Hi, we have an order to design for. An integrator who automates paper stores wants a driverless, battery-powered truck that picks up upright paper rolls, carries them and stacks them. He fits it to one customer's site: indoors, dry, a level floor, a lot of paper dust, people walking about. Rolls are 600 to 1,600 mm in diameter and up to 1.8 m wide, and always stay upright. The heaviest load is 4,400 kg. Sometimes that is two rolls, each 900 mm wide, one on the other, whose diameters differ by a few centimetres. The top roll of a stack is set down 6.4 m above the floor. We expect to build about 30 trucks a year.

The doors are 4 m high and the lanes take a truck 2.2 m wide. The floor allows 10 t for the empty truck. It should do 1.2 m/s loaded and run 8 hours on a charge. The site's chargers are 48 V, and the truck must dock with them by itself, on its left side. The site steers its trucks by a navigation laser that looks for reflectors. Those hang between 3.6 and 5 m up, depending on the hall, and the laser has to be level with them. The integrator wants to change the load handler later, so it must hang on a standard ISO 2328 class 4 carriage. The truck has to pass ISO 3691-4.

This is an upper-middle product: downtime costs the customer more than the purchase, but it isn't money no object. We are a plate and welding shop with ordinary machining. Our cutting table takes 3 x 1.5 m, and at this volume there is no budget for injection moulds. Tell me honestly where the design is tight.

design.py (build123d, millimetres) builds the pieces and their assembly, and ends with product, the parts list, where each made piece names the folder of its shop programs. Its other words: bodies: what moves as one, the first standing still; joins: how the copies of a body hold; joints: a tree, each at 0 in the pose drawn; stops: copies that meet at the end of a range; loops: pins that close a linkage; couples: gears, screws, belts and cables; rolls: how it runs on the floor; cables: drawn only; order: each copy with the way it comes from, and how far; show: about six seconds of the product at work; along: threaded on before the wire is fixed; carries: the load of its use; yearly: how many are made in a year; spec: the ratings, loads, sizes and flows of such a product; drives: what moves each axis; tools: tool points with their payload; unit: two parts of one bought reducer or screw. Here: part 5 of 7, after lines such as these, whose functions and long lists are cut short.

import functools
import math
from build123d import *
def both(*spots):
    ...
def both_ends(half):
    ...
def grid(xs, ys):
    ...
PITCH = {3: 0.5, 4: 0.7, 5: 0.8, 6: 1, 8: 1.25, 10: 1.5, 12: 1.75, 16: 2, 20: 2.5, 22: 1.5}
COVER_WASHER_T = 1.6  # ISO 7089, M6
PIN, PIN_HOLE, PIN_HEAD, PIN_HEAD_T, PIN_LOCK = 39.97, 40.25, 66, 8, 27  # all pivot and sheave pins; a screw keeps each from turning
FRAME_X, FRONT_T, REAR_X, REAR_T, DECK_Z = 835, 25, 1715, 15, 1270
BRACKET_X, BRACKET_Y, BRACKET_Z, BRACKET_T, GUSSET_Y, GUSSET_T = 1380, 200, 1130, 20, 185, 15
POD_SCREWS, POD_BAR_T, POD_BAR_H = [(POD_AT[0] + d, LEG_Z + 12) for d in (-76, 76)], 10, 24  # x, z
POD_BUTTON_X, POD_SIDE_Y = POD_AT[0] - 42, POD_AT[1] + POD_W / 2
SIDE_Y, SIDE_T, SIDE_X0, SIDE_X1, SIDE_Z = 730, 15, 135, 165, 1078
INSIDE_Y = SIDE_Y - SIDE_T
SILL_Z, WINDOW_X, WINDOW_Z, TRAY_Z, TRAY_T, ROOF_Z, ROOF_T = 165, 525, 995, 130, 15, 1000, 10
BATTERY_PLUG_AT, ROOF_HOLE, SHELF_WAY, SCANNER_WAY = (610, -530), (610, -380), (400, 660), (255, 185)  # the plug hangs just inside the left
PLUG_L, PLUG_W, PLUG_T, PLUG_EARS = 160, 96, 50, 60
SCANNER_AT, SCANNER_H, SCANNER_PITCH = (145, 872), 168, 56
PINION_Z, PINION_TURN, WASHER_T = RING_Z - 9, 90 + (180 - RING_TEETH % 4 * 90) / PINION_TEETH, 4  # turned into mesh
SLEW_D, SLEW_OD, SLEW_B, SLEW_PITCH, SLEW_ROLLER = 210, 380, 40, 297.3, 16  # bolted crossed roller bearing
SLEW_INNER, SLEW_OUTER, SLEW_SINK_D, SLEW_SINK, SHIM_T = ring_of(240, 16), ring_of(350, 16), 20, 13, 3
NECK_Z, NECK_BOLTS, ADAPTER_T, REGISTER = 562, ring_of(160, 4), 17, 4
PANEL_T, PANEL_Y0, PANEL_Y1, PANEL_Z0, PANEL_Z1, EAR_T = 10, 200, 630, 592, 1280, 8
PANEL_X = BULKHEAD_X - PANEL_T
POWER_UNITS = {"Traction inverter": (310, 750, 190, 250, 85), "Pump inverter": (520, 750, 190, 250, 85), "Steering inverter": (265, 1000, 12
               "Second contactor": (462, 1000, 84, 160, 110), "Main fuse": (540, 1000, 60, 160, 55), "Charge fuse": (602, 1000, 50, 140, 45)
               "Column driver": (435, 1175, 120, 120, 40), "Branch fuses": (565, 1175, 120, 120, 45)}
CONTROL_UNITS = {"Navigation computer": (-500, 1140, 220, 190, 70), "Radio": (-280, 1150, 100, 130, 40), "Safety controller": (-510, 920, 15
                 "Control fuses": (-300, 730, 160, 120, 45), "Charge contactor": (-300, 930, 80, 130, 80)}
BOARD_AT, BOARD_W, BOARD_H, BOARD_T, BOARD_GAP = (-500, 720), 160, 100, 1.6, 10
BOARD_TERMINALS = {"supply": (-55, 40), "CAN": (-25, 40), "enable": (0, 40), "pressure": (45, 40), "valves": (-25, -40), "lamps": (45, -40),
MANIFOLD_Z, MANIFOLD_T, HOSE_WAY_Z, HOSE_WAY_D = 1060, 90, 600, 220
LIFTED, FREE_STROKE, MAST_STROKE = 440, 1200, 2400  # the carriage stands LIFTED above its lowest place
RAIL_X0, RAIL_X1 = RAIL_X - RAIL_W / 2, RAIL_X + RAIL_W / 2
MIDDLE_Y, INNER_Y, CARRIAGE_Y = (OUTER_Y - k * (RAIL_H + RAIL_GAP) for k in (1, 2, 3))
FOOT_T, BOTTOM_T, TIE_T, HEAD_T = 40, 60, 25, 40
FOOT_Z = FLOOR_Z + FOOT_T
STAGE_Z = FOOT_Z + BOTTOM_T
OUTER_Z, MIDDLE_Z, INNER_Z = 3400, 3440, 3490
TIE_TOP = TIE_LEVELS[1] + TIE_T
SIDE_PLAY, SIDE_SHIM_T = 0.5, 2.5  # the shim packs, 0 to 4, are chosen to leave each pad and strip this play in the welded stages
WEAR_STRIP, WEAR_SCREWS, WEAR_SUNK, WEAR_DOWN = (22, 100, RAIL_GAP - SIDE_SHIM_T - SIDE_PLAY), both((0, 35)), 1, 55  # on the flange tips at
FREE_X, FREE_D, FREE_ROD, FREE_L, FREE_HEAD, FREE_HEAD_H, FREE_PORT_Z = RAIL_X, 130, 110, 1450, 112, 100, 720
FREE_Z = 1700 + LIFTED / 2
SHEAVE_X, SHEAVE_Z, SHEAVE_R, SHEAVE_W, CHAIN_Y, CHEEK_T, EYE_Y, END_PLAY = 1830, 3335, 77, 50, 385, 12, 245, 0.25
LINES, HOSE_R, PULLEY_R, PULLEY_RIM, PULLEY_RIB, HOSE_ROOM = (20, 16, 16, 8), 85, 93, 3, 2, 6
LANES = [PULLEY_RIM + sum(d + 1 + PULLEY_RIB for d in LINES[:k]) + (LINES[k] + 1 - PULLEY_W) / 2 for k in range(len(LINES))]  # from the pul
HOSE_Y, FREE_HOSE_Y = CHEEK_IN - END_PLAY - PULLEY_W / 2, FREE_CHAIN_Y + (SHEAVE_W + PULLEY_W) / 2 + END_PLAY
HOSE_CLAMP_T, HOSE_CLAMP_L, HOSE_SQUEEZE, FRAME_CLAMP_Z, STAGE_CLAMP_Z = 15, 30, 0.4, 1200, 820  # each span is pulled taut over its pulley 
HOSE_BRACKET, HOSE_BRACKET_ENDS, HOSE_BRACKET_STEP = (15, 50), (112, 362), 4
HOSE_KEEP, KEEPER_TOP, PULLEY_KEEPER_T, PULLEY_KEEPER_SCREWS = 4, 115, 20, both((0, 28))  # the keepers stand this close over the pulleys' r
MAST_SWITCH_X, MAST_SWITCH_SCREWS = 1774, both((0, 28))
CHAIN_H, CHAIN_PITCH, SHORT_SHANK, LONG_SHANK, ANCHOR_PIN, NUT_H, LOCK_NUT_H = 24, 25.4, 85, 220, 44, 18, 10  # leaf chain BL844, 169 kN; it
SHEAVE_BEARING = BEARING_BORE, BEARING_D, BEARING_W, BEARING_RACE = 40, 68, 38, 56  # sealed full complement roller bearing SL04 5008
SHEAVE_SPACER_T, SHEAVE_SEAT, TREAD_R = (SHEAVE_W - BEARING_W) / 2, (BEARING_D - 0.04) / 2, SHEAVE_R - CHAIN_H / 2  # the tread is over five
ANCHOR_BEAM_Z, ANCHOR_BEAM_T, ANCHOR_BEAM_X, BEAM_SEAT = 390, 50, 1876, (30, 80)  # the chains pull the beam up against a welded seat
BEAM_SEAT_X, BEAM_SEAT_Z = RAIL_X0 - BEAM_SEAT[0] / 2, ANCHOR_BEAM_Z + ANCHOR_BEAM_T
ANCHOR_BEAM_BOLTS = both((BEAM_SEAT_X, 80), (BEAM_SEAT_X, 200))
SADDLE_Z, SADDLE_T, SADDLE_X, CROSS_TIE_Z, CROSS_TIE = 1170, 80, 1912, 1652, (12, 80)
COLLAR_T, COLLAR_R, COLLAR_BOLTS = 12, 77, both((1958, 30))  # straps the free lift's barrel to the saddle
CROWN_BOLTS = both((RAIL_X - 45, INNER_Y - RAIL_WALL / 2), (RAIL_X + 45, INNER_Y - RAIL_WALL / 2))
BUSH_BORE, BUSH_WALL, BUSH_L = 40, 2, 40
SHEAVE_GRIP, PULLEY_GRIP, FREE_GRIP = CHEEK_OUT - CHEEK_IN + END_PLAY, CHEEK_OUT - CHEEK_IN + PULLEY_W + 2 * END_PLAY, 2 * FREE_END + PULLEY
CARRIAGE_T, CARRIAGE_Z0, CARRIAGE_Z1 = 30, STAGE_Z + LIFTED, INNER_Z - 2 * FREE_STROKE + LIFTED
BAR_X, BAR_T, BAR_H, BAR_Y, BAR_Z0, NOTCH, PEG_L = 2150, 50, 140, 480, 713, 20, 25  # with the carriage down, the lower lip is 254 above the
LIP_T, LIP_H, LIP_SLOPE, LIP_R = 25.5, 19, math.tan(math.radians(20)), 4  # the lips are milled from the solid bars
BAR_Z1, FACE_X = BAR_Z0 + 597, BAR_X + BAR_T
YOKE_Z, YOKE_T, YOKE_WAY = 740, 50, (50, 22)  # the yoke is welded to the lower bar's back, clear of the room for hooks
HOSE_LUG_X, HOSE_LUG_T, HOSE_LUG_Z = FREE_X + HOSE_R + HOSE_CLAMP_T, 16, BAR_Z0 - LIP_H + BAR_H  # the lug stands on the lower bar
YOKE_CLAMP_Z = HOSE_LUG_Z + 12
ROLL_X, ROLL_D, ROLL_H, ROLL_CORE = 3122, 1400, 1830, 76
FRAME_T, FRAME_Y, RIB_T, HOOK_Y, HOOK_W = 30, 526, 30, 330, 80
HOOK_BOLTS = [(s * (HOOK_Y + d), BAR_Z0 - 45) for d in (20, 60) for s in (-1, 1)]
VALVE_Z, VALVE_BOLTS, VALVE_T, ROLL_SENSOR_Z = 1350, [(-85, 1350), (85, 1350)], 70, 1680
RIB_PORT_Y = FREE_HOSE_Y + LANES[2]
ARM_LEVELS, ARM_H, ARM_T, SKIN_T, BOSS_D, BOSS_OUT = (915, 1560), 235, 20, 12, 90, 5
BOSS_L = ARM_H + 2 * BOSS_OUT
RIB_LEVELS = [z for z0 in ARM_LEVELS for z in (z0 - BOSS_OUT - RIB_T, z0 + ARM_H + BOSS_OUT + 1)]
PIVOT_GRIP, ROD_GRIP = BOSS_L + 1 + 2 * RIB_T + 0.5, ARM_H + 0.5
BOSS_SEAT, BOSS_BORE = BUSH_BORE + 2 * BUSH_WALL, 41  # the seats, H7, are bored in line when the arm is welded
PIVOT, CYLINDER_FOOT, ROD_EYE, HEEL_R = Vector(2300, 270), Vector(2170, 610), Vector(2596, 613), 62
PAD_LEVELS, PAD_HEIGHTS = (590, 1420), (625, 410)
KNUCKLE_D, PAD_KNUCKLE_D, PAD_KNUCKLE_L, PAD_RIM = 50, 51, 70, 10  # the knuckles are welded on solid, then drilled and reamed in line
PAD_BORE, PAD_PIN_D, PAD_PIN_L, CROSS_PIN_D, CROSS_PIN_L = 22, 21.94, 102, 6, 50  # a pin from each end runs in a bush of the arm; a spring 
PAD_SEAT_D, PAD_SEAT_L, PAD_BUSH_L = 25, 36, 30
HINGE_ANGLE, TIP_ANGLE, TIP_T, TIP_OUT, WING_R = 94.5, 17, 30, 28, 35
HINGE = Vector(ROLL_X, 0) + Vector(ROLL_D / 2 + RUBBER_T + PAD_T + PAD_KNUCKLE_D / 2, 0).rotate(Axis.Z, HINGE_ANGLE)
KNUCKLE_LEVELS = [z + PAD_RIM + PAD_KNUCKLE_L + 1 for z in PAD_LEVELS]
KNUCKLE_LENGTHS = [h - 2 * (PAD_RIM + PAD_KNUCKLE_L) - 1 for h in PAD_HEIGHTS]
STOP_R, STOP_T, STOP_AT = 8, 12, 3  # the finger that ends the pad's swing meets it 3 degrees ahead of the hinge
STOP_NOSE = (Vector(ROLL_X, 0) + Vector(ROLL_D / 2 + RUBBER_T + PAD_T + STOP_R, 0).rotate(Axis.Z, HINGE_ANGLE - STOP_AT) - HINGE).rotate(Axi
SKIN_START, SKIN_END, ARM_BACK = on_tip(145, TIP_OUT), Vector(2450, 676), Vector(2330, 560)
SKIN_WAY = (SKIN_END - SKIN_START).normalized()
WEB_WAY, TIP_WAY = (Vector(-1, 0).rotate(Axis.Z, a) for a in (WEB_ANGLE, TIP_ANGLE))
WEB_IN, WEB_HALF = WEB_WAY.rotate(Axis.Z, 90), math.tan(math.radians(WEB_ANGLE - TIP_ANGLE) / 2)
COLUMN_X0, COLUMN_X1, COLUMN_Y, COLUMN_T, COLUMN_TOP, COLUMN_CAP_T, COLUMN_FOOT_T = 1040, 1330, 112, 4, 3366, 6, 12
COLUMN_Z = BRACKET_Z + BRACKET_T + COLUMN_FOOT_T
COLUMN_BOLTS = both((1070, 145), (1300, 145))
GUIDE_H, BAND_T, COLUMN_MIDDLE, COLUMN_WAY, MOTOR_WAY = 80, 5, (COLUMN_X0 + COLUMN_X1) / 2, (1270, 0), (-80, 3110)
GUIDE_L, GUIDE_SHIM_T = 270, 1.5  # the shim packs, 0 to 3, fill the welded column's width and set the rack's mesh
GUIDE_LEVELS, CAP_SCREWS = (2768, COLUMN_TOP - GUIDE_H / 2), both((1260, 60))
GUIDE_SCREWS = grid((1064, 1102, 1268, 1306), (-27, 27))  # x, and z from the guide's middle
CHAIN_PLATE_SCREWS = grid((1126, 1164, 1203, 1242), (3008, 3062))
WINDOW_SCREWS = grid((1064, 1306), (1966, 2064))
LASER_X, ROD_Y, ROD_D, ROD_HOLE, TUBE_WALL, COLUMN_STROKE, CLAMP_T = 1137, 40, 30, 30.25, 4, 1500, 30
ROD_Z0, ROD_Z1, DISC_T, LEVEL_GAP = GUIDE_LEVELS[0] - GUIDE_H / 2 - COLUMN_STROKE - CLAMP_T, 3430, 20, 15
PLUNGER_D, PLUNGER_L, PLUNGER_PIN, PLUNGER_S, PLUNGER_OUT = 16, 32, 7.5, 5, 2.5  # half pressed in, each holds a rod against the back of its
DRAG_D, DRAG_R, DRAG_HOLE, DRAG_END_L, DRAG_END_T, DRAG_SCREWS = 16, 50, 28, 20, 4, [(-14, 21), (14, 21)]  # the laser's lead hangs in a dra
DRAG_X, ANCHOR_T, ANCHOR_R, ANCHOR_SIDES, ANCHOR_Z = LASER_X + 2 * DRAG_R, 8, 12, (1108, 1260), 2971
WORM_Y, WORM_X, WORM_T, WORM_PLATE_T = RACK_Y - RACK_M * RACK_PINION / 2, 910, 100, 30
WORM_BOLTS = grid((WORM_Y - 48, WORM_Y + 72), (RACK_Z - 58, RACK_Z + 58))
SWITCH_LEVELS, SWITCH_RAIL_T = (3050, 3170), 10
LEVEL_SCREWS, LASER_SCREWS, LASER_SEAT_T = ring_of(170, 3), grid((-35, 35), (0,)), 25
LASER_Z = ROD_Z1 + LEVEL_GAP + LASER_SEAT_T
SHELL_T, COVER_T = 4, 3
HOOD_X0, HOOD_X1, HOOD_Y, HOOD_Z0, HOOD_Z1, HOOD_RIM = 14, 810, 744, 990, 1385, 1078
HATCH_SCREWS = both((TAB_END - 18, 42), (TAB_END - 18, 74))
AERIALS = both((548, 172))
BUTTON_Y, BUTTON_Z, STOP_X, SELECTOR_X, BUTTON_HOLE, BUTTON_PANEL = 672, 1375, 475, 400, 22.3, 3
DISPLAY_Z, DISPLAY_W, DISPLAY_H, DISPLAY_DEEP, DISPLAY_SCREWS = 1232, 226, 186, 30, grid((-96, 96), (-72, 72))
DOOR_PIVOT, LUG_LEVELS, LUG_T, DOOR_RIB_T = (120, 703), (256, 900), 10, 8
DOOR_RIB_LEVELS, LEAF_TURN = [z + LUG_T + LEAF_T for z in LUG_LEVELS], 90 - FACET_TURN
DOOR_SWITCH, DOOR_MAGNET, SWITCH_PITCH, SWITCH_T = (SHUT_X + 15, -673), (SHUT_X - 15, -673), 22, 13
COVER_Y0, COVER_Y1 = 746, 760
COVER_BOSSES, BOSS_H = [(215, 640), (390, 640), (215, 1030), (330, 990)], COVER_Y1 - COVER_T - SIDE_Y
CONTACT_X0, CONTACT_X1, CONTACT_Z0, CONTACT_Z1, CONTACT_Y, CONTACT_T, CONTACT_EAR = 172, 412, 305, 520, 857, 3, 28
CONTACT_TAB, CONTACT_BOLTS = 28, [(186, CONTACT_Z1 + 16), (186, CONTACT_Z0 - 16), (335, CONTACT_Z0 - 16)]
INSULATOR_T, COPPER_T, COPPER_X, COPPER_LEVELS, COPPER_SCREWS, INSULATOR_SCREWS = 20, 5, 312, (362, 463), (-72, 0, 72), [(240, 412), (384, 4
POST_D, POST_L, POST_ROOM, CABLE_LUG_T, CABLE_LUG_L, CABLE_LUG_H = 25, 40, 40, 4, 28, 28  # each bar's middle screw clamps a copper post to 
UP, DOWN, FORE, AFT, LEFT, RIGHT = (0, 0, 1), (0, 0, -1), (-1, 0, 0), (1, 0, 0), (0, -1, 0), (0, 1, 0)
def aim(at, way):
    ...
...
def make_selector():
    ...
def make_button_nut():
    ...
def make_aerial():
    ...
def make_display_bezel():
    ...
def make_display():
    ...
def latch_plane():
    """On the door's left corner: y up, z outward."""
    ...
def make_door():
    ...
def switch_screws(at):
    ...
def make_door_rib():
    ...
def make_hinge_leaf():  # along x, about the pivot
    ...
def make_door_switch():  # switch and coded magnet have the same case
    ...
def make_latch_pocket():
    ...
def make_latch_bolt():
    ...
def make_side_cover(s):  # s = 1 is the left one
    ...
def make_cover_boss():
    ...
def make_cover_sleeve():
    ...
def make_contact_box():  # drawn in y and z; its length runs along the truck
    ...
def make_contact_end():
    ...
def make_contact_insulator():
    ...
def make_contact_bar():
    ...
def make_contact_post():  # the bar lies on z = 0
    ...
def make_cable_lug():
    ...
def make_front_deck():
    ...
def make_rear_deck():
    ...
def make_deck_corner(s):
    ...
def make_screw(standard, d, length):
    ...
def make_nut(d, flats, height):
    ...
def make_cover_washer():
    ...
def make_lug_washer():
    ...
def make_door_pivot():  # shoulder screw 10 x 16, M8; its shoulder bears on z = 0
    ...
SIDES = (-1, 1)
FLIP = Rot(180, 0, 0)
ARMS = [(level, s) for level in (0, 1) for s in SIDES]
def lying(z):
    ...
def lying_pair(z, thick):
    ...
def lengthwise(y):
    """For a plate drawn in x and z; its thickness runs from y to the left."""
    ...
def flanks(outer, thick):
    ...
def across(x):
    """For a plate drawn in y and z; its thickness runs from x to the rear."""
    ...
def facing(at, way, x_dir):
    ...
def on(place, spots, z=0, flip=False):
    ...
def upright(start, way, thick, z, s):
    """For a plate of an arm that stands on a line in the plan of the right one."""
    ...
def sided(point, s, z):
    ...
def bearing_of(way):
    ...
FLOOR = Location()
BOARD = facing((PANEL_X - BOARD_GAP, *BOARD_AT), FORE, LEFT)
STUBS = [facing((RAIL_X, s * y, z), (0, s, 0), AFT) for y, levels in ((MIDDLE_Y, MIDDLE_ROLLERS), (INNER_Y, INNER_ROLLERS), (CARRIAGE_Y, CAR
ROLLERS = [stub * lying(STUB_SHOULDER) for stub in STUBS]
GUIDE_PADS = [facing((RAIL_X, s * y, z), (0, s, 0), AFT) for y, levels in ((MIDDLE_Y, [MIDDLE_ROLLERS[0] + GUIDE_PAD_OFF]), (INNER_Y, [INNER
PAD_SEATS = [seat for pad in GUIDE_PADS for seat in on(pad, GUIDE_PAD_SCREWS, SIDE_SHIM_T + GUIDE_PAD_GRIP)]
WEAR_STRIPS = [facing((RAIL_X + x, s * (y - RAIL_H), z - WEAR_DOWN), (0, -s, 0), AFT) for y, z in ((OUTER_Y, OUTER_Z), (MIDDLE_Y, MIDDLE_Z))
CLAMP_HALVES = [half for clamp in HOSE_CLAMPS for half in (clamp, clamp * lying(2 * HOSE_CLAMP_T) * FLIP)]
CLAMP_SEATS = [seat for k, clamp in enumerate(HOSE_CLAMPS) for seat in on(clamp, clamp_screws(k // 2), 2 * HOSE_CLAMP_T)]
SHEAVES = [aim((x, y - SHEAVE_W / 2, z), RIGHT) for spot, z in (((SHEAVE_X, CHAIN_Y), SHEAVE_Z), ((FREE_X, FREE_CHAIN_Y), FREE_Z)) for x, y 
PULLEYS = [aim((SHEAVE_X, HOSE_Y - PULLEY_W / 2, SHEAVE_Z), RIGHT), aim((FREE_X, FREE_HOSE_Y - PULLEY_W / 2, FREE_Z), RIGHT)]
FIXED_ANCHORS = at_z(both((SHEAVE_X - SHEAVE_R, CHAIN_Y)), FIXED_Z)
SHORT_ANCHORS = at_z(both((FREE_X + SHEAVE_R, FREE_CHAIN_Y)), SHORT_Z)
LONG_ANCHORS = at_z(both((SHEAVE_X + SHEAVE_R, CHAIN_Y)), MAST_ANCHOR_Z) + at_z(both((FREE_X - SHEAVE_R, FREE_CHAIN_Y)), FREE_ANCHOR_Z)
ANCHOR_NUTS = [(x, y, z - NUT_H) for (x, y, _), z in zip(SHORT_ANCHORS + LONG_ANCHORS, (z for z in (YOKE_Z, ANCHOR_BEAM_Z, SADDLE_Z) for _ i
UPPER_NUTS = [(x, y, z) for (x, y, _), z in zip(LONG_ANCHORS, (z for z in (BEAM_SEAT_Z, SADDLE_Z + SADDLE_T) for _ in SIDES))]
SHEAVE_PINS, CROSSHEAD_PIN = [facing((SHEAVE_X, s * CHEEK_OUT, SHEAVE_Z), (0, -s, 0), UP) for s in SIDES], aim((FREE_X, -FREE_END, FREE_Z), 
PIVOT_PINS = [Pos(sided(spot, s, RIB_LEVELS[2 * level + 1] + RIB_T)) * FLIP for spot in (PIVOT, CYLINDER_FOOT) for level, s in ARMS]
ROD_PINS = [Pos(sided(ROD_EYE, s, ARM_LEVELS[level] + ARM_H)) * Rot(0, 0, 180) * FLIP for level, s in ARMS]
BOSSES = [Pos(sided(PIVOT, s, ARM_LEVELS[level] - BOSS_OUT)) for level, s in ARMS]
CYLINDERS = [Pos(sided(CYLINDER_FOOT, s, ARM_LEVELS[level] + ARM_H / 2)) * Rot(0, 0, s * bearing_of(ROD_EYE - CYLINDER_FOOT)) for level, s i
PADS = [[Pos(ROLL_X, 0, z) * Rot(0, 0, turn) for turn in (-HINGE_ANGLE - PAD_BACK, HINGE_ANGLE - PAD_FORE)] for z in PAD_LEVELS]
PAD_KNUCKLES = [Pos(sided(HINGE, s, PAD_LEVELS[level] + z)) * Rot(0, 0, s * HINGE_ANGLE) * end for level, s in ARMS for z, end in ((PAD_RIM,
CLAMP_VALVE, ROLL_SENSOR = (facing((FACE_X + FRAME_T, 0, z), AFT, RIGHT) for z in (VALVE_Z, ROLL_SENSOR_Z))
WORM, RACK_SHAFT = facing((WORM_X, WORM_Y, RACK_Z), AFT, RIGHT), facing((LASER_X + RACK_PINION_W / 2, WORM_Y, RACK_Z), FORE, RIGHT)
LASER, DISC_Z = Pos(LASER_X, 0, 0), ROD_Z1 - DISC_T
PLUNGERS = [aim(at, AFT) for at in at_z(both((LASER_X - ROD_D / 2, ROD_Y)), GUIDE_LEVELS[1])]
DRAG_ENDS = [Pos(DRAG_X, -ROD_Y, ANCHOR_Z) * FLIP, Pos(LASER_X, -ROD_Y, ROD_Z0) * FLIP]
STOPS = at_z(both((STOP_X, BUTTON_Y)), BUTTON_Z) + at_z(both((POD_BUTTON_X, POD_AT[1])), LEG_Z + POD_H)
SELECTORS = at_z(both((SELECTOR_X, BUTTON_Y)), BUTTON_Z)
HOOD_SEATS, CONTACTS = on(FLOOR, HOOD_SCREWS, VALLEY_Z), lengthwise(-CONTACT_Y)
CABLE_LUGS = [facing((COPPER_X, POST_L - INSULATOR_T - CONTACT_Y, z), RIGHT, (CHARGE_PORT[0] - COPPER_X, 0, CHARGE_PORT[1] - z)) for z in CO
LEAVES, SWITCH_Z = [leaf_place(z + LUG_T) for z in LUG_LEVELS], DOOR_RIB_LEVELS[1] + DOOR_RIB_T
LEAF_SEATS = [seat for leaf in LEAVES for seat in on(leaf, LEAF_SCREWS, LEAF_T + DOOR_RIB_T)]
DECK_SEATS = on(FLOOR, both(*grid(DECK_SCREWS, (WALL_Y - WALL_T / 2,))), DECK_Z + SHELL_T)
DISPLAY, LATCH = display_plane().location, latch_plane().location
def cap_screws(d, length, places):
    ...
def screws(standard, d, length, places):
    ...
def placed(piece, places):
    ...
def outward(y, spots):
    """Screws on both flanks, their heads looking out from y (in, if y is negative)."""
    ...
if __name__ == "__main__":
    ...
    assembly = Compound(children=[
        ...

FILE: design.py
        Pos(RAIL_X0 - CROSS_TIE[0] / 2, 0, CROSS_TIE_Z) * lengthwise(INNER_Y) * make_cross_tie(),  # Cross tie-1
        lying(INNER_Z) * make_crown_plate(),  # Crown plate-1
        *screws("ISO10642", 10, 45, on(FLOOR, CROWN_BOLTS, INNER_Z + TIE_T)),  # Crown screw
        lying(ANCHOR_BEAM_Z) * make_anchor_beam(),  # Anchor beam-1
        Pos(BEAM_SEAT_X, 0, BEAM_SEAT_Z + BEAM_SEAT[1] / 2) * lengthwise(INNER_Y - 10) * make_beam_seat(),  # Beam seat-1
        *cap_screws(12, 110, on(FLOOR, ANCHOR_BEAM_BOLTS, BEAM_SEAT_Z + BEAM_SEAT[1])),  # Beam bolt
        lying(SADDLE_Z + SADDLE_T) * make_ram_collar(),  # Ram collar-1
        *cap_screws(12, 35, on(FLOOR, COLLAR_BOLTS, SADDLE_Z + SADDLE_T + COLLAR_T)),  # Collar bolt
        Pos(FREE_X, 0, STAGE_Z) * make_free_barrel(),  # Free barrel-1
        Pos(FREE_X, 0, STAGE_Z) * make_free_rod(),  # Free rod-1
        Pos(FREE_X, 0, FOOT_Z) * FLIP * make_screw("ISO4762", 16, 80),  # Free ram screw-1
        *placed(make_roller_stub(), STUBS),  # Roller stub
        *placed(make_roller_hub(), ROLLERS),  # Roller hub
        *placed(make_mast_roller(), ROLLERS),  # Mast roller
        *placed(make_pad_shim(), GUIDE_PADS),  # Pad shim
        *placed(make_guide_pad(), [pad * lying(SIDE_SHIM_T) for pad in GUIDE_PADS]),  # Guide pad
        *placed(make_lug_washer(), PAD_SEATS),  # Pad washer
        *cap_screws(8, 40, [seat * lying(COVER_WASHER_T) for seat in PAD_SEATS]),  # Pad screw
        *placed(make_strip_shim(), WEAR_STRIPS),  # Strip shim
        *placed(make_wear_strip(), [strip * lying(SIDE_SHIM_T) for strip in WEAR_STRIPS]),  # Wear strip
        *screws("ISO10642", 5, 16, [p for strip in WEAR_STRIPS for p in on(strip, WEAR_SCREWS, SIDE_SHIM_T + WEAR_STRIP[2] - WEAR_SUNK)]),  # Strip screw
        Pos(RAIL_X0 - HOSE_BRACKET[0] / 2, 0, STAGE_CLAMP_Z) * lengthwise(HOSE_BRACKET_ENDS[1]) * make_hose_bracket(),  # Hose bracket-1
        *placed(make_hose_clamp(0), CLAMP_HALVES[:4]),  # Wide hose clamp
        *placed(make_hose_clamp(1), CLAMP_HALVES[4:]),  # Narrow hose clamp
        *placed(make_cover_washer(), CLAMP_SEATS),  # Hose clamp washer
        *cap_screws(6, 40, [seat * lying(COVER_WASHER_T) for seat in CLAMP_SEATS]),  # Hose clamp screw
        Pos(SHEAVE_X, HOSE_Y, MIDDLE_Z) * FLIP * make_hose_guard(),  # Hose guard-1
        lying(FREE_Z) * across(FREE_X - PULLEY_KEEPER_T / 2) * make_pulley_keeper(),  # Pulley keeper-1
        *cap_screws(8, 80, on(Pos(FREE_X, 0, FREE_Z), PULLEY_KEEPER_SCREWS, KEEPER_TOP)),  # Pulley keeper screw
        Pos(MAST_SWITCH_X, 0, FOOT_Z) * make_mast_switch(),  # Mast switch-1
        *cap_screws(5, 20, on(Pos(MAST_SWITCH_X, 0, FOOT_Z), MAST_SWITCH_SCREWS, EAR_T)),  # Mast switch screw
        *placed(make_chain_sheave(), SHEAVES),  # Chain sheave
        *placed(make_outer_ring(*SHEAVE_BEARING), [p * lying(SHEAVE_SPACER_T) for p in SHEAVES]),  # Sheave outer ring
        *placed(make_inner_ring(*SHEAVE_BEARING), [p * lying(SHEAVE_SPACER_T) for p in SHEAVES]),  # Sheave inner ring
        *placed(make_sheave_spacer(), [p * lying(z) for p in SHEAVES for z in (0, SHEAVE_W - SHEAVE_SPACER_T)]),  # Sheave spacer
        *placed(make_hose_pulley(), PULLEYS),  # Hose pulley
        SHEAVE_PINS[0] * make_pin(SHEAVE_GRIP),  # Sheave pin-1
        SHEAVE_PINS[1] * make_pin(PULLEY_GRIP, True),  # Pulley pin-1
        CROSSHEAD_PIN * make_crosshead_pin(),  # Crosshead pin-1
        Pos(FREE_X, 0, FREE_Z + PIN / 2 + 20) * make_screw("ISO4026", 8, 20),  # Crosshead screw-1
        *placed(make_circlip(), [SHEAVE_PINS[1] * lying(PULLEY_GRIP + 0.05), CROSSHEAD_PIN * lying(FREE_GRIP + 0.05)]),  # Circlip
        *placed(make_chain_anchor(TIE_T + LOCK_NUT_H), FIXED_ANCHORS),  # Fixed anchor
        *placed(make_chain_anchor(SHORT_SHANK), SHORT_ANCHORS),  # Short anchor
        *placed(make_chain_anchor(LONG_SHANK), LONG_ANCHORS),  # Long anchor
        *placed(make_nut(20, 30, NUT_H), ANCHOR_NUTS),  # Anchor nut
        *placed(make_nut(20, 30, LOCK_NUT_H), [(x, y, z - LOCK_NUT_H) for x, y, z in ANCHOR_NUTS + FIXED_ANCHORS] + UPPER_NUTS),  # Anchor lock nut

        *placed(make_carriage_plate(), flanks(CARRIAGE_Y, CARRIAGE_T)),  # Carriage plate
        lying(YOKE_Z) * make_carriage_yoke(),  # Carriage yoke-1
        *placed(make_carriage_bar(), [Pos(BAR_X + BAR_T / 2, 0, z) * turn * lengthwise(BAR_Y) for z, turn in ((BAR_Z0 - LIP_H + BAR_H / 2, FLIP), (BAR_Z1 + LIP_H - BAR_H / 2, FLOOR))]),  # Carriage bar
        across(HOSE_LUG_X) * make_hose_lug(),  # Hose lug-1
        across(FACE_X) * make_clamp_frame(),  # Clamp frame-1
        *placed(make_clamp_rib(), map(lying, RIB_LEVELS)),  # Clamp rib
        *placed(make_upper_hook(), flanks(HOOK_Y + HOOK_W, HOOK_W)),  # Upper hook
        *placed(make_lower_hook(), flanks(HOOK_Y + HOOK_W, HOOK_W)),  # Lower hook
        *cap_screws(16, 60, on(across(FACE_X + FRAME_T), HOOK_BOLTS)),  # Hook bolt
        lying(BAR_Z1 + LIP_H / 2) * across(FACE_X - PEG_L) * make_centre_peg(),  # Centre peg-1
        CLAMP_VALVE * make_clamp_valve(),  # Clamp valve-1
        *cap_screws(10, 90, on(across(FACE_X + FRAME_T + VALVE_T), VALVE_BOLTS)),  # Valve screw
        ROLL_SENSOR * make_roll_sensor(),  # Roll sensor-1
        *cap_screws(6, 20, on(ROLL_SENSOR, both((0, 40)), EAR_T)),  # Sensor screw
        *placed(make_arm_plate(), [lying_pair(ARM_LEVELS[level] + z, ARM_T)[s > 0] for level, s in ARMS for z in (0, ARM_H - ARM_T)]),  # Arm plate
        *placed(make_arm_boss(), BOSSES),  # Arm boss
        *placed(make_arm_skin(), [upright(SKIN_START, SKIN_WAY, SKIN_T, ARM_LEVELS[level], s) for level, s in ARMS]),  # Arm skin
        make_arm_tip(0, -1),  # Lower left arm tip-1
        make_arm_tip(0, 1),  # Lower right arm tip-1
        make_arm_tip(1, -1),  # Upper left arm tip-1
        make_arm_tip(1, 1),  # Upper right arm tip-1
        *placed(make_arm_knuckle(0), [sided(HINGE, s, KNUCKLE_LEVELS[0]) for s in SIDES]),  # Lower arm knuckle
        *placed(make_arm_knuckle(1), [sided(HINGE, s, KNUCKLE_LEVELS[1]) for s in SIDES]),  # Upper arm knuckle
        *placed(make_pad_stop(), [Pos(sided(HINGE, s, PAD_LEVELS[level] + (PAD_HEIGHTS[level] - STOP_T) / 2)) * Rot(0, 0, s * bearing_of(STOP_NOSE)) for level, s in ARMS]),  # Pad stop
        *placed(make_pad(0), PADS[0]),  # Lower pad
        *placed(make_pad(1), PADS[1]),  # Upper pad
        *placed(make_pad_face(0), PADS[0]),  # Lower pad face
        *placed(make_pad_face(1), PADS[1]),  # Upper pad face
        *placed(make_pad_knuckle(), PAD_KNUCKLES),  # Pad knuckle
        *placed(make_pad_pin(), PAD_KNUCKLES),  # Pad pin
        *placed(make_spring_pin(), [knuckle * aim((0, 0, PAD_KNUCKLE_L / 2), RIGHT) for knuckle in PAD_KNUCKLES]),  # Spring pin
        *placed(make_bush(PAD_BORE, PAD_SEAT_D, PAD_BUSH_L), [sided(HINGE, s, KNUCKLE_LEVELS[level] + z) for level, s in ARMS for z in (1, KNUCKLE_LENGTHS[level] - PAD_BUSH_L - 1)]),  # Pad bush
        *placed(make_clamp_barrel(), CYLINDERS),  # Clamp barrel
        *placed(make_clamp_rod(), CYLINDERS),  # Clamp rod
        *placed(make_pin(PIVOT_GRIP), PIVOT_PINS),  # Pivot pin
        *placed(make_pin(ROD_GRIP), ROD_PINS),  # Rod pin
        *placed(make_bush(BUSH_BORE, BOSS_SEAT, BUSH_L), [p * lying(z) for p in BOSSES for z in (1, BOSS_L - BUSH_L - 1)]),  # Bush
        *screws("ISO7380", 6, 20, [pin * Pos(PIN_LOCK, 0, -PIN_HEAD_T) * FLIP for pin in SHEAVE_PINS + PIVOT_PINS + ROD_PINS]),  # Pin screw
        Pos(ROLL_X, 0, LIFTED) * make_paper_roll(),  # Paper roll-1

        lying(BRACKET_Z + BRACKET_T) * make_column_foot(),  # Column foot-1
        *cap_screws(12, 30, on(FLOOR, COLUMN_BOLTS, COLUMN_Z)),  # Column bolt
        make_column_shell(-1),  # Left column shell-1
        make_column_shell(1),  # Right column shell-1
        across(COLUMN_X0 - WORM_PLATE_T) * make_worm_plate(),  # Worm plate-1
        across(COLUMN_X0 - SWITCH_RAIL_T) * make_switch_rail(),  # Switch rail-1
        *placed(make_front_band(), [lying(z) * across(COLUMN_X0 - BAND_T) for z in GUIDE_LEVELS]),  # Front band
        lengthwise(COLUMN_Y + BAND_T) * make_column_cover(),  # Column cover-1
        *screws("ISO7380", 4, 10, on(lengthwise(COLUMN_Y + BAND_T), WINDOW_SCREWS, 0, True)),  # Column cover screw
        aim((COLUMN_X0, *MOTOR_WAY), AFT) * make_grommet(30, 13, COLUMN_T),  # Grommet-1
        lying(COLUMN_TOP) * make_column_cap(),  # Column cap-1
        *screws("ISO7380", 6, 20, on(FLOOR, CAP_SCREWS, COLUMN_TOP + COLUMN_CAP_T)),  # Cap screw
        *placed(make_guide_block(), [lying(z - GUIDE_H / 2) for z in GUIDE_LEVELS]),  # Guide block
        *placed(make_guide_shim(), [lying(z) * p for z in GUIDE_LEVELS for p in flanks(COLUMN_Y - COLUMN_T, GUIDE_SHIM_T)]),  # Guide shim
        *placed(make_guide_band(), [lying(z) * p for z in GUIDE_LEVELS for p in flanks(COLUMN_Y + BAND_T, BAND_T)]),  # Guide band
        *screws("ISO7380", 6, 25, [lying(z) * p for z in GUIDE_LEVELS for p in outward(COLUMN_Y + BAND_T, GUIDE_SCREWS)]),  # Band screw
        *placed(make_plunger_body(), [p * lying(-PLUNGER_OUT) for p in PLUNGERS]),  # Plunger body
        *placed(make_plunger_pin(), PLUNGERS),  # Plunger pin
        across(0) * make_cable_anchor(),  # Cable anchor-1
        *placed(make_drag_end(), DRAG_ENDS),  # Drag chain end
        *cap_screws(4, 12, [p for end in DRAG_ENDS for p in on(end, DRAG_SCREWS, DRAG_END_T)]),  # Drag chain screw
        *screws("ISO7380", 6, 12, on(lengthwise(-COLUMN_Y), CHAIN_PLATE_SCREWS)),  # Anchor screw
        *placed(make_limit_switch(), [aim((COLUMN_X0 - SWITCH_RAIL_T, -ROD_Y, z), FORE) for z in SWITCH_LEVELS]),  # Limit switch
        WORM * make_worm_gearmotor(),  # Worm gearmotor-1
        RACK_SHAFT * make_worm_output(),  # Worm output-1
        *cap_screws(6, 120, on(across(WORM_X), WORM_BOLTS, 0, True)),  # Worm screw
        RACK_SHAFT * make_rack_pinion(),  # Rack pinion-1
        RACK_SHAFT * FLIP * make_pinion_washer(),  # Pinion washer-1
        RACK_SHAFT * FLIP * lying(WASHER_T) * make_screw("ISO4762", 6, 20),  # Pinion screw-1
        LASER * lying(COLUMN_Z) * make_buffer(),  # Buffer-1
        Pos(LASER_X, ROD_Y, 0) * make_round_rack(),  # Round rack-1
        Pos(LASER_X, -ROD_Y, 0) * make_cable_tube(),  # Cable tube-1
        LASER * lying(ROD_Z0) * make_rod_clamp(),  # Rod clamp-1
        LASER * lying(DISC_Z) * make_head_disc(),  # Head disc-1
        *screws("ISO4026", 8, 20, outward(ROD_Y + ROD_D / 2 + 20, grid((LASER_X,), (ROD_Z0 + CLAMP_T / 2, DISC_Z + DISC_T / 2)))),  # Rod set screw
        *placed(make_level_spacer(), on(LASER, LEVEL_SCREWS, ROD_Z1)),  # Level spacer
        LASER * lying(ROD_Z1 + LEVEL_GAP) * make_laser_seat(),  # Laser seat-1
        *cap_screws(6, 50, on(LASER, LEVEL_SCREWS, DISC_Z, True)),  # Level screw
        LASER * lying(LASER_Z) * make_laser_base(),  # Laser base-1
        LASER * lying(LASER_Z) * make_laser_body(),  # Laser body-1
        LASER * lying(LASER_Z) * make_laser_window(),  # Laser window-1
        *cap_screws(5, 35, on(LASER, LASER_SCREWS, ROD_Z1 + LEVEL_GAP, True)),  # Laser screw

        make_hood(),  # Hood-1
        *screws("ISO7380", 6, 16, [seat * lying(COVER_WASHER_T) for seat in HOOD_SEATS]),  # Hood screw
        lying(HOOD_Z1) * make_hatch(),  # Hatch-1
        *screws("TAPPING", 4.2, 16, on(FLOOR, HATCH_SCREWS, HOOD_Z1 + SHELL_T)),  # Hatch screw
        make_signal_strip(-1),  # Left signal strip-1
        make_signal_strip(1),  # Right signal strip-1
        make_signal_strip(-1, True),  # Left tail strip-1
        make_signal_strip(1, True),  # Right tail strip-1
        make_light_tape(-1),  # Left signal tape-1
        make_light_tape(1),  # Right signal tape-1
        make_light_tape(-1, True),  # Left tail tape-1
        make_light_tape(1, True),  # Right tail tape-1
        *placed(make_button_pod(), [FLOOR, Pos(STOP_X + SELECTOR_X, 0, 0) * Rot(0, 0, 180)]),  # Button pod
        *placed(make_button_body(), STOPS),  # Stop button
        *placed(make_stop_head(), STOPS),  # Stop head

        *placed(make_selector(), SELECTORS),  # Selector
        *placed(make_button_nut(), [(x, y, z - BUTTON_PANEL - 6) for x, y, z in STOPS + SELECTORS]),  # Button nut
        *placed(make_aerial(), at_z(AERIALS, HOOD_Z1)),  # Aerial
        *placed(make_nut(10, 16, 5), at_z(AERIALS, HOOD_Z1 - SHELL_T - 5)),  # Aerial nut
        DISPLAY * make_display_bezel(),  # Display bezel-1
        DISPLAY * lying(-DISPLAY_DEEP) * make_display(),  # Display-1
        *screws("TAPPING", 4.2, 16, on(DISPLAY, DISPLAY_SCREWS, -DISPLAY_DEEP - 4, True)),  # Display screw
        make_door(),  # Door-1
        *placed(make_door_rib(), map(lying, DOOR_RIB_LEVELS)),  # Door rib
        *placed(make_hinge_leaf(), LEAVES),  # Hinge leaf
        *screws("ISO7380", 6, 16, [seat * lying(COVER_WASHER_T) for seat in LEAF_SEATS]),  # Leaf screw
        Pos(*DOOR_SWITCH, SWITCH_Z) * make_door_switch(),  # Door switch-1
        Pos(*DOOR_MAGNET, SWITCH_Z) * make_door_switch(),  # Door magnet-1
        *cap_screws(4, 20, on(FLOOR, switch_screws(DOOR_SWITCH) + switch_screws(DOOR_MAGNET), SWITCH_Z + SWITCH_T)),  # Switch screw
        *placed(make_door_pivot(), [(*DOOR_PIVOT, z + LUG_T) for z in LUG_LEVELS]),  # Door pivot
        LATCH * make_latch_pocket(),  # Latch pocket-1
        LATCH * make_latch_bolt(),  # Latch bolt-1
        lengthwise(-COVER_Y0) * make_side_cover(1),  # Left side cover-1
        facing((0, COVER_Y0, 0), RIGHT, AFT) * make_side_cover(-1),  # Right side cover-1
        *placed(make_cover_boss(), outward(SIDE_Y, COVER_BOSSES) + on(FLOOR, HATCH_SCREWS, HOOD_Z1 - SHELL_T - BOSS_H)),  # Cover boss
        *screws("TAPPING", 4.2, 32, outward(-INSIDE_Y, COVER_BOSSES)),  # Cover screw
        *placed(make_cover_sleeve(), on(lengthwise(-SIDE_Y), CONTACT_BOLTS)),  # Cover sleeve
        across(CONTACT_X0) * make_contact_box(),  # Contact box-1
        *placed(make_contact_end(), [across(CONTACT_X0), across(CONTACT_X1 - CONTACT_T)]),  # Contact end
        *screws("ISO7380", 6, 45, on(lengthwise(-COVER_Y1), CONTACT_BOLTS, CONTACT_T)),  # Contact box screw
        CONTACTS * make_contact_insulator(),  # Contact insulator-1
        *screws("ISO7380", 6, 35, on(CONTACTS, INSULATOR_SCREWS, INSULATOR_T + COVER_WASHER_T)),  # Insulator screw
        *placed(make_nut(6, 10, 5.2), on(CONTACTS, INSULATOR_SCREWS, -CONTACT_T, True)),  # Insulator nut
        *placed(make_contact_bar(), on(CONTACTS, grid((COPPER_X,), COPPER_LEVELS), INSULATOR_T)),  # Contact bar
        *screws("ISO10642", 6, 20, on(CONTACTS, grid([COPPER_X + d for d in COPPER_SCREWS], COPPER_LEVELS), INSULATOR_T + COPPER_T)),  # Bar screw
        *placed(make_contact_post(), on(CONTACTS, grid((COPPER_X,), COPPER_LEVELS), INSULATOR_T, True)),  # Contact post
        *placed(make_cable_lug(), CABLE_LUGS),  # Cable lug
        *placed(make_lug_washer(), [lug * lying(CABLE_LUG_T) for lug in CABLE_LUGS]),  # Lug washer
        *cap_screws(8, 16, [lug * lying(CABLE_LUG_T + COVER_WASHER_T) for lug in CABLE_LUGS]),  # Lug screw
        make_front_deck(),  # Front deck-1
        make_rear_deck(),  # Rear deck-1
        make_deck_corner(-1),  # Left deck corner-1
        make_deck_corner(1),  # Right deck corner-1
        *screws("ISO7380", 6, 16, [seat * lying(COVER_WASHER_T) for seat in DECK_SEATS]),  # Deck screw
        *placed(make_cover_washer(), HOOD_SEATS + DECK_SEATS + outward(POD_SIDE_Y, POD_SCREWS) + LEAF_SEATS + on(CONTACTS, INSULATOR_SCREWS, INSULATOR_T)),  # Cover washer
    ])


# The product

S355, S235, C45, CRMO, POM = "structural steel S355", "mild steel S235", "steel C45", "alloy steel 42CrMo4", "acetal (POM)"
FRAME_PAINT, CLAMP_PAINT, HOOD_GREY, DARK = "#262626 paint", "#3c3c3c paint", "#3a3a3a plastic", "#1c1c1c plastic"
HYDRAULIC_BAR, CLAMP_BAR, PAYLOAD = 150, 175, 4400


def copies(*names):
    """Pin-1..3 stands for Pin-1, Pin-2 and Pin-3."""
    spans = [(piece, *span.partition("..")[::2]) for piece, _, span in (name.rpartition("-") for name in names)]
    return [f"{piece}-{k}" for piece, first, last in spans for k in range(int(first), int(last or first) + 1)]


def made(material, finish, *names):
    return {name: {"folder": name.lower().replace(" ", "_"), "material": material, "finish": finish} for name in names}


def bought(unit, name, material, finish, grams, **more):
    return {name: {"bought": unit, "material": material, "finish": finish, "grams": grams, **more}}


def standard(size, *names, finish="blackened steel"):
    return {name: {"bought": size, "finish": finish} for name in names}


def tapped(d, depth, starts, way=DOWN, male=False, pitch=None):
    return [{"male": male, "d": d, "pitch": pitch or PITCH[d], "from": list(at), "to": list(Vector(at) + Vector(way) * depth)} for at in starts]


def join(how, first, *others):
    """Joins each of the others to the first; where both are several, they are shared out in turn."""
    lists = [(copies(first), copies(other)) for other in others]
    return [[a[k * len(a) // n], b[k * len(b) // n], how] for a, b in lists for n in [max(len(a), len(b))] for k in range(n)]


def joint(name, kind, base, at, axis, limits=None, moves=None, **more):
    return {"name": name, "type": kind, "on": base, "moves": moves or name, "at": list(at), "axis": list(axis), **({"range": list(limits)} if limits else {}), **more}


def stop(name, at, first, second):
    return {"joint": name, "at": at, "between": [first, second]}


def drive(name, fixed, moving, rated, peak, speed, **more):
    return {"joint": name, "by": [fixed, moving], "rated": rated, "peak": peak, "speed": speed, **more}


def ram_drive(name, barrel, ram, bore, count, speed, pressure=HYDRAULIC_BAR):
    force = round(count * pressure / 10 * math.pi * bore**2 / 4, -3)
    return drive(name, barrel, ram, force, 1.2 * force, speed, brake=True)


def put(way, travel, *names):
    return [{"put": [name] if name[0] == "@" else copies(name), "from": list(way), "travel": travel} for name in names]


def unit(way, travel, *names):
    return [{"put": copies(*names), "from": list(way), "travel": travel}]


def put_sides(travel, *names):
    """The left copies come from the left and the right ones from the right; with a negative travel, from the middle."""
    halves = [(s, both_sides[:len(both_sides) // 2] if s < 0 else both_sides[len(both_sides) // 2:]) for both_sides in map(copies, names) for s in SIDES]
    return [{"put": half, "from": [0, s * math.copysign(1, travel), 0], "travel": abs(travel)} for s, half in halves]


def lead(name, *moves):
    return [{"put": [name] if name[0] == "@" else copies(name), "path": [list(move) for move in moves]}]


def group(name, first, *steps):
    return [{"group": name, "steps": [{"put": copies(first)}, *(step for part in steps for step in part)]}]


def cable(d, finish, *runs, bend=None):
    """Each run is a body and the corners of the cable's way on it; between two runs the cable hangs free."""
    through = []
    for body, *points in runs:
        points = [Vector(p) for p in points]
        heads = [(b - a).normalized() for a, b in zip(points, points[1:])]
        stations = [(points[0], heads[0])]
        for corner, before, after in zip(points[1:], heads, heads[1:]):
            back = (bend or 3.1 * d) * math.tan(math.radians(before.get_angle(after)) / 2)
            stations += [(corner - before * back, before), (corner + after * back, after)]
        stations.append((points[-1], heads[-1]))
        stations = [b for a, b in zip([None, *stations], stations) if a is None or (b[0] - a[0]).length > 1]
        through += [[body, [round(v, 1) + 0 for v in at], [round(v, 3) + 0 for v in head]] for at, head in stations]
    return {"d": d, "finish": finish, "through": through}


def wire(d, *points):
    return cable(d, "black rubber", ("truck", *points))


def socket(name, k, row, x):
    """The k-th stud or socket in a panel unit's lower (-1) or upper row, and the corner in front of it at x."""
    y, z, width, height, depth = {**POWER_UNITS, **CONTROL_UNITS}[name]
    at = (y + 24 * (k - (width // 40 - 1) / 2), z + 20 * row)
    return [(PANEL_X - depth - 12, *at), (x, *at)]


def terminal(name, x):
    """The same for a terminal block of the driver board."""
    at = (BOARD * Pos(*BOARD_TERMINALS[name], BOARD_T + 10)).position
    return [at, (x, at.Y, at.Z)]


def link(d, start, end, *between):
    return wire(d, *start, *between, *end[::-1])


def bridge(d, start, z, end):
    """From one panel to the other, at the height z."""
    return link(d, start, end, (*tuple(start[1])[:2], z), (*tuple(end[1])[:2], z))


def to_frame(d, start, y, z, *way):
    """From a panel through the bulkhead and the frame's front plate, at y and z."""
    return wire(d, *start, (start[1][0], start[1][1], z), (start[1][0], y, z), (940, y, z), *way)


def over(body, x, y, z, r):
    return (body, (x - r, y, z - 10), (x - r, y, z + r), (x + r, y, z + r), (x + r, y, z - 10))


def chain(first, sheave, last):
    x, y, z = sheave[1]
    return cable(CHAIN_H, "blackened steel", (first[0], (x - SHEAVE_R, y, first[1] + 60), (x - SHEAVE_R, y, first[1] + 70)), over(sheave[0], x, y, z, SHEAVE_R),
                 (last[0], (x + SHEAVE_R, y, last[1] + 70), (x + SHEAVE_R, y, last[1] + 60)), bend=SHEAVE_R)


def up_the_mast(line, start=None, end=None):
    """From the manifold over the middle stage's pulley to the free lift's barrel; with an end, on over the crosshead to the clamp."""
    d, dy = LINES[line], LANES[line]
    y, free_y, front, back, rib_x, z = HOSE_Y + dy, FREE_HOSE_Y + dy, SHEAVE_X - HOSE_R, RAIL_X0 - HOSE_BRACKET[0] - HOSE_CLAMP_T, FACE_X + FRAME_T + 70, HOSE_WAY_Z + dy
    start = start or [(x, dy, MANIFOLD_Z - 30) for x in (REAR_X - MANIFOLD_T, REAR_X - MANIFOLD_T - HOSE_R - 5)]
    runs = [("truck", *start, (start[-1][0], dy, z), (front, dy, z), (front, y, z), (front, y, TIE_TOP + 20)), over("middle stage", SHEAVE_X, y, SHEAVE_Z, HOSE_R)]
    if not end:
        return cable(d, "black rubber", *runs, ("inner stage", (back, y, STAGE_CLAMP_Z + HOSE_CLAMP_L), (back, y, FREE_PORT_Z), (back - 35, 0, FREE_PORT_Z), (FREE_X - FREE_D / 2, 0, FREE_PORT_Z)), bend=HOSE_R)
    runs += [("inner stage", (back, y, STAGE_CLAMP_Z + HOSE_CLAMP_L), (back, y, 600), (FREE_X - HOSE_R, free_y, 600), (FREE_X - HOSE_R, free_y, 1300)),
             over("free ram", FREE_X, free_y, FREE_Z, HOSE_R), ("carriage", (FREE_X + HOSE_R, free_y, YOKE_CLAMP_Z + HOSE_CLAMP_L), (FREE_X + HOSE_R, free_y, YOKE_Z - HOSE_R), (rib_x, free_y, YOKE_Z - HOSE_R), (rib_x, free_y, 1215), end)]
    return cable(d, "black rubber", *runs, bend=HOSE_R)


def down_the_column(d, start, end):
    """From the cable anchor down through the lower guide, and in a loop to the laser's tube."""
    low = ROD_Z0 - DRAG_END_L - DRAG_R
    return cable(d, DARK, ("truck", (DRAG_X, -ROD_Y, start), (DRAG_X, -ROD_Y, GUIDE_LEVELS[0] - GUIDE_H / 2)),
                 ("laser mast", (DRAG_X, -ROD_Y, ROD_Z0), (DRAG_X, -ROD_Y, low), (LASER_X, -ROD_Y, low), (LASER_X, -ROD_Y, end)), bend=DRAG_R)


def to_cylinder(d, name, level, s, k):
    """From the clamp's valve block through a rib and behind the arm's boss to its cylinder."""
    face, z, up = FACE_X + FRAME_T, ARM_LEVELS[level] + ARM_H / 2 + 54 + 10 * k, 2 * level - 1
    x, y = face + 42, s * (RIB_PORT_Y - 14 + 14 * k)
    return cable(d, "black rubber", ("carriage", (x, s * 105, VALVE_Z + up * (20 + 14 * k)), (x, y + s * 25, VALVE_Z + up * (20 + 14 * k)), (x, y, VALVE_Z + up * 150), (x, y, z), (face + 11, s * 215, z), (face + 11, s * 400, z)),
                 (f"{name} barrel", (face + 22, s * 570, z), (face + 22, s * (CYLINDER_FOOT.Y - 22), z)))


ARM_NAMES = [f"{('lower', 'upper')[level]} {('left', 'right')[s > 0]}" for level, s in ARMS]
ARM_COPIES = [(k + 1, f"{('Lower', 'Upper')[level]} ", 1 + (s > 0)) for k, (level, s) in enumerate(ARMS)]
ARM_TIPS = [f"{name.capitalize()} arm tip" for name in ARM_NAMES]
CYLINDER_WAY = (ROD_EYE - CYLINDER_FOOT).normalized()
DISPLAY_WAY, LATCH_WAY = display_plane().z_dir, latch_plane().z_dir
UNITS = [f"{name}-1" for name in (*POWER_UNITS, *CONTROL_UNITS)]
PLUG_POLES, PLUG_Z = [BATTERY_PLUG_AT[0] + 18 * s for s in SIDES], ROOF_Z - PLUG_T / 2
PLUG_ENDS = [BATTERY_PLUG_AT[1] + s * PLUG_L / 2 for s in SIDES]
ROLLER_BODIES = [body for body in ("middle stage", "inner stage", "carriage") for _ in range(4)]


def wheel_steps(k, s):  # the hub comes with its tread cast on
    inner, outer, ends = 2 * k - 1, 2 * k, ((0, -s, 0), (0, s, 0))
    bearings = [unit(way, 60, f"Wheel outer ring-{n}", f"Wheel inner ring-{n}") + put(way, 20, f"Wheel seal-{n}", f"Wheel spacer-{n}") for n, way in zip((inner, outer), ends)]
    return group(f"load wheel {k}", f"Load hub-{k}", put(ends[1], 130, f"Load tyre-{k}"), *bearings) + lead(f"@load wheel {k}", (-20, 0, 0), (0, 0, -300)) + put(ends[0], 190, f"Load axle-{k}")


def arm_steps(k, level, side):
    s, low, high = 2 * side - 3, 2 * k - 1, 2 * k
    out = (0, s, 0)
    return (group(f"pad {k}", f"{level}pad-{side}", put(out, 60, f"Pad knuckle-{low}..{high}"), put((0, -s, 0), 60, f"{level}pad face-{side}"))
            + group(f"arm {k}", f"Arm plate-{low}", put(UP, 260, f"Arm boss-{k}"), put(UP, 40, f"Arm plate-{high}"), put(sided(WEB_IN, s, 0), 100, f"{ARM_TIPS[k - 1]}-1"), put(out, 40, f"Arm skin-{k}"),
                    put(sided(-TIP_WAY, s, 0), 60, f"{level}arm knuckle-{side}"), put(sided(STOP_NOSE.normalized(), s, 0), 30, f"Pad stop-{k}"), put(DOWN, 50, f"Bush-{low}", f"Pad bush-{low}"), put(UP, 50, f"Bush-{high}", f"Pad bush-{high}"),
                    put((0, -s, 0), 120, f"@pad {k}"), put(DOWN, 130, f"Pad pin-{low}"), put(UP, 130, f"Pad pin-{high}"), put(sided(Vector(0, -1).rotate(Axis.Z, HINGE_ANGLE), s, 0), 60, f"Spring pin-{low}..{high}"),
                    unit(sided(-CYLINDER_WAY, s, 0), 500, f"Clamp barrel-{k}", f"Clamp rod-{k}"), put(UP, 250, f"Rod pin-{k}", f"Pin screw-{10 + k}"))
            + put(AFT, 300, f"@arm {k}") + put(UP, 312, f"Pivot pin-{k}", f"Pivot pin-{4 + k}") + put(UP, 30, f"Pin screw-{2 + k}", f"Pin screw-{6 + k}"))


def stage_guides(first, a, b):
    """Four rollers from the first on, and the pads a to b."""
    steps = put_sides(30, f"Roller stub-{first}..{first + 3}")
    steps += [step for k in range(4) for step in unit((LEFT, RIGHT)[k // 2], 45, f"Roller hub-{first + k}", f"Mast roller-{first + k}")]
    return steps + put_sides(45, f"Pad shim-{a}..{b}", f"Guide pad-{a}..{b}", f"Pad washer-{2 * a - 1}..{2 * b}", f"Pad screw-{2 * a - 1}..{2 * b}")


def strip_steps(a, b):
    return put_sides(-20, f"Strip shim-{a}..{b}", f"Wear strip-{a}..{b}", f"Strip screw-{2 * a - 1}..{2 * b}")


def clamp_steps(way, halves, k):
    return put(way, 20, *halves) + put(way, 45, f"Hose clamp washer-{2 * k - 1}..{2 * k}", f"Hose clamp screw-{2 * k - 1}..{2 * k}")


def sheave_steps(k):
    return group(f"sheave {k}", f"Chain sheave-{k}", unit(RIGHT, 50, f"Sheave outer ring-{k}", f"Sheave inner ring-{k}"), put_sides(10, f"Sheave spacer-{2 * k - 1}..{2 * k}"))


def anchor_steps(anchor, nut, travel):
    return group(f"anchor {nut}", anchor, put(DOWN, 140, f"Anchor lock nut-{nut}")) + put(UP, travel, f"@anchor {nut}")


product = {
    "name": "Driverless paper roll clamp truck",
    "yearly": 30,
    "pieces": {
        **made(S355, FRAME_PAINT, "Floor plate", "Sole", "Side wall", "Portal cheek", "Leg girder", "Leg top", "Leg end", "Front plate", "Rear plate", "Post", "Portal beam", "Post cap", "Portal pad",
               "Column bracket", "Bracket gusset", "Back plate", "Tractor side", "Bulkhead", "Battery floor", "Battery roof", "Drive shelf", "Shelf rib", "Guard rail", "Guard post", "Scanner roof",
               "Hood bearer", "Hinge lug", "Latch keeper", "Door stop", "Door check", "Pod bar", "Battery lock", "Load hub", "Drive plate", "Motor adapter", "Mast foot", "Outer rail", "Outer tie", "Anchor gusset", "Rail doubler", "Hoop post", "Top hoop",
               "Middle foot", "Middle rail", "Middle head", "Sheave cheek", "Lifting eye", "Inner foot", "Inner rail", "Ram saddle", "Cross tie", "Crown plate", "Anchor beam", "Beam seat", "Ram collar", "Roller stub",
               "Carriage plate", "Carriage yoke", "Carriage bar", "Hose bracket", "Hose guard", "Hose lug", "Pulley keeper", "Deck ledge", "Bearer post", "Column foot", "Worm plate", "Switch rail"),
        **made(S235, FRAME_PAINT, "Ballast slab", "Bumper", "Scanner skirt", "Left column shell", "Right column shell", "Column cap", "Guide band", "Front band", "Column cover", "Cable anchor", "Cable bar", "Long bearer", "Short bearer", "Contact box", "Contact end"),
        **made(S355, CLAMP_PAINT, "Clamp frame", "Clamp rib", "Upper hook", "Lower hook", "Centre peg", "Arm plate", "Arm boss", "Arm skin", *ARM_TIPS,
               "Lower arm knuckle", "Upper arm knuckle", "Pad stop", "Lower pad", "Upper pad", "Pad knuckle"),
        **made(S235, "zinc steel", "Axle keeper", "End washer", "Pinion washer", "Portal shim", "Drive shim", "Pad shim", "Strip shim", "Guide shim", "Hinge leaf"),
        **made(C45, "blackened steel", "Wheel spacer", "Steering gear", "Steering pinion", "Rack pinion", "Chain sheave", "Pilot ring", "Sheave spacer"),
        **made(CRMO, "blackened steel", "Load axle", "Sheave pin", "Pulley pin", "Crosshead pin", "Pivot pin", "Rod pin", "Pad pin"),
        **made("stainless steel 304", "stainless steel", "Round rack", "Cable tube"),
        **made("aluminium 5052-H32", "aluminium", "Power panel", "Control panel"),
        **made("aluminium 6061-T6", "#262626 paint", "Rod clamp", "Head disc", "Laser seat"),
        **made("aluminium 6061-T6", "aluminium", "Level spacer"),
        **made("copper", "copper", "Contact bar", "Contact post"),
        **made("phosphor bronze", "bronze", "Wear strip"),
        **made("rubber CR", "#2e2e2e rubber", "Lower pad face", "Upper pad face"),
        **made(POM, DARK, "Guide block", "Guide pad", "Hose pulley", "Contact insulator"),
        **made("ABS", HOOD_GREY, "Hood", "Hatch", "Front deck", "Rear deck"),
        **made("ABS", "#cfd1d0 plastic", "Door", "Door rib"),
        **made("ABS", "#f4f4f4 plastic", "Left side cover", "Right side cover", "Cover boss", "Cover sleeve"),
        **made("PA12", "#e2e600 plastic", "Left signal strip", "Right signal strip", "Left tail strip", "Right tail strip"),
        **made("PA12", HOOD_GREY, "Button pod", "Stop pod", "Left deck corner", "Right deck corner"),
        **made("PA12", "#b4b4b4 plastic", "Display bezel"),
        **made("PA12", DARK, "Wide hose clamp", "Narrow hose clamp"),
        **made("FR4", "green plastic", "Driver board"),
        **bought("safety edge 2490 x 34, clip-in rubber profile, 8k2", "Safety edge", "rubber EPDM", "#1c1c1c rubber", 1300),
        **bought("aluminium C rail 25 x 10 x 2490 for a safety edge", "Edge rail", "aluminium", "aluminium", 700),
        **bought("tread 285 x 125 x 220, 75 Shore D, cast on the hub by a wheel maker", "Load tyre", "polyurethane", "#8a5a28 plastic", 3900),
        **bought("sealed full complement roller bearing SL04 5009, 45 x 75 x 40, static 150 kN", "Wheel outer ring", "bearing steel 100Cr6", "ground steel", 400),
        **bought("sealed full complement roller bearing SL04 5009, 45 x 75 x 40, static 150 kN", "Wheel inner ring", "bearing steel 100Cr6", "ground steel", 340),
        **bought("rotary shaft seal 55 x 75 x 8", "Wheel seal", "rubber NBR", "black rubber", 28),
        **bought("lead-acid traction battery 48 V 540 Ah, 24 cells 5 PzB 540 of 93 x 158 x 686 in a steel tray", "Battery", "steel", "#2b2b2b paint", 900000),
        **bought("battery roller track 1400 x 44", "Roller track", "steel", "zinc steel", 7400),
        **bought("battery connector pair 640 A 48 V with pilot contacts, for 150 mm2", "Battery plug", "PA6-GF30", DARK, 1700),
        **bought("safety laser scanner 24 V 4 W, 275 degrees, two outputs", "Safety scanner", "aluminium", "#505050 paint", 1200, threads=tapped(5, 12, at_z(both_ends(SCANNER_PITCH / 2), 0), UP)),
        **bought("safety draw-wire encoder 7.5 m, two separate outputs and CAN, 24 V 2 W", "Height encoder", "aluminium", "aluminium", 900),
        **bought("inductive safety switch 40 x 40 x 66, range 15, two outputs, 24 V 1 W", "Mast switch", "PBT-GF30", "#e2c000 plastic", 180),
        **bought("warning sounder 24 V 3 W, 97 dB", "Sounder", "PA6-GF30", DARK, 190),
        **bought("flashing LED lamp 110 x 40 x 18, amber, 24 V 4 W", "Warning lamp", "PC", "#f0a000 plastic", 80),
        **bought("bolted crossed roller bearing 210 x 380 x 40, static 281 kN", "Slewing outer ring", "bearing steel", "ground steel", 11895),
        **bought("bolted crossed roller bearing 210 x 380 x 40, static 281 kN", "Slewing inner ring", "bearing steel", "ground steel", 9405, threads=tapped(12, SLEW_B, at_z(SLEW_INNER, SLEW_B))),
        **bought("helical-bevel wheel gearbox 31:1, 3600 N m, wheel load 60 kN", "Gearbox housing", "cast iron", "#4a4f55 paint", 64000, threads=tapped(10, 22, at_z(NECK_BOLTS, NECK_Z))),
        **bought("helical-bevel wheel gearbox 31:1, 3600 N m, wheel load 60 kN", "Gearbox input", "steel", "steel", 1300),
        **bought("helical-bevel wheel gearbox 31:1, 3600 N m, wheel load 60 kN", "Gearbox layshaft", "steel", "steel", 3500),
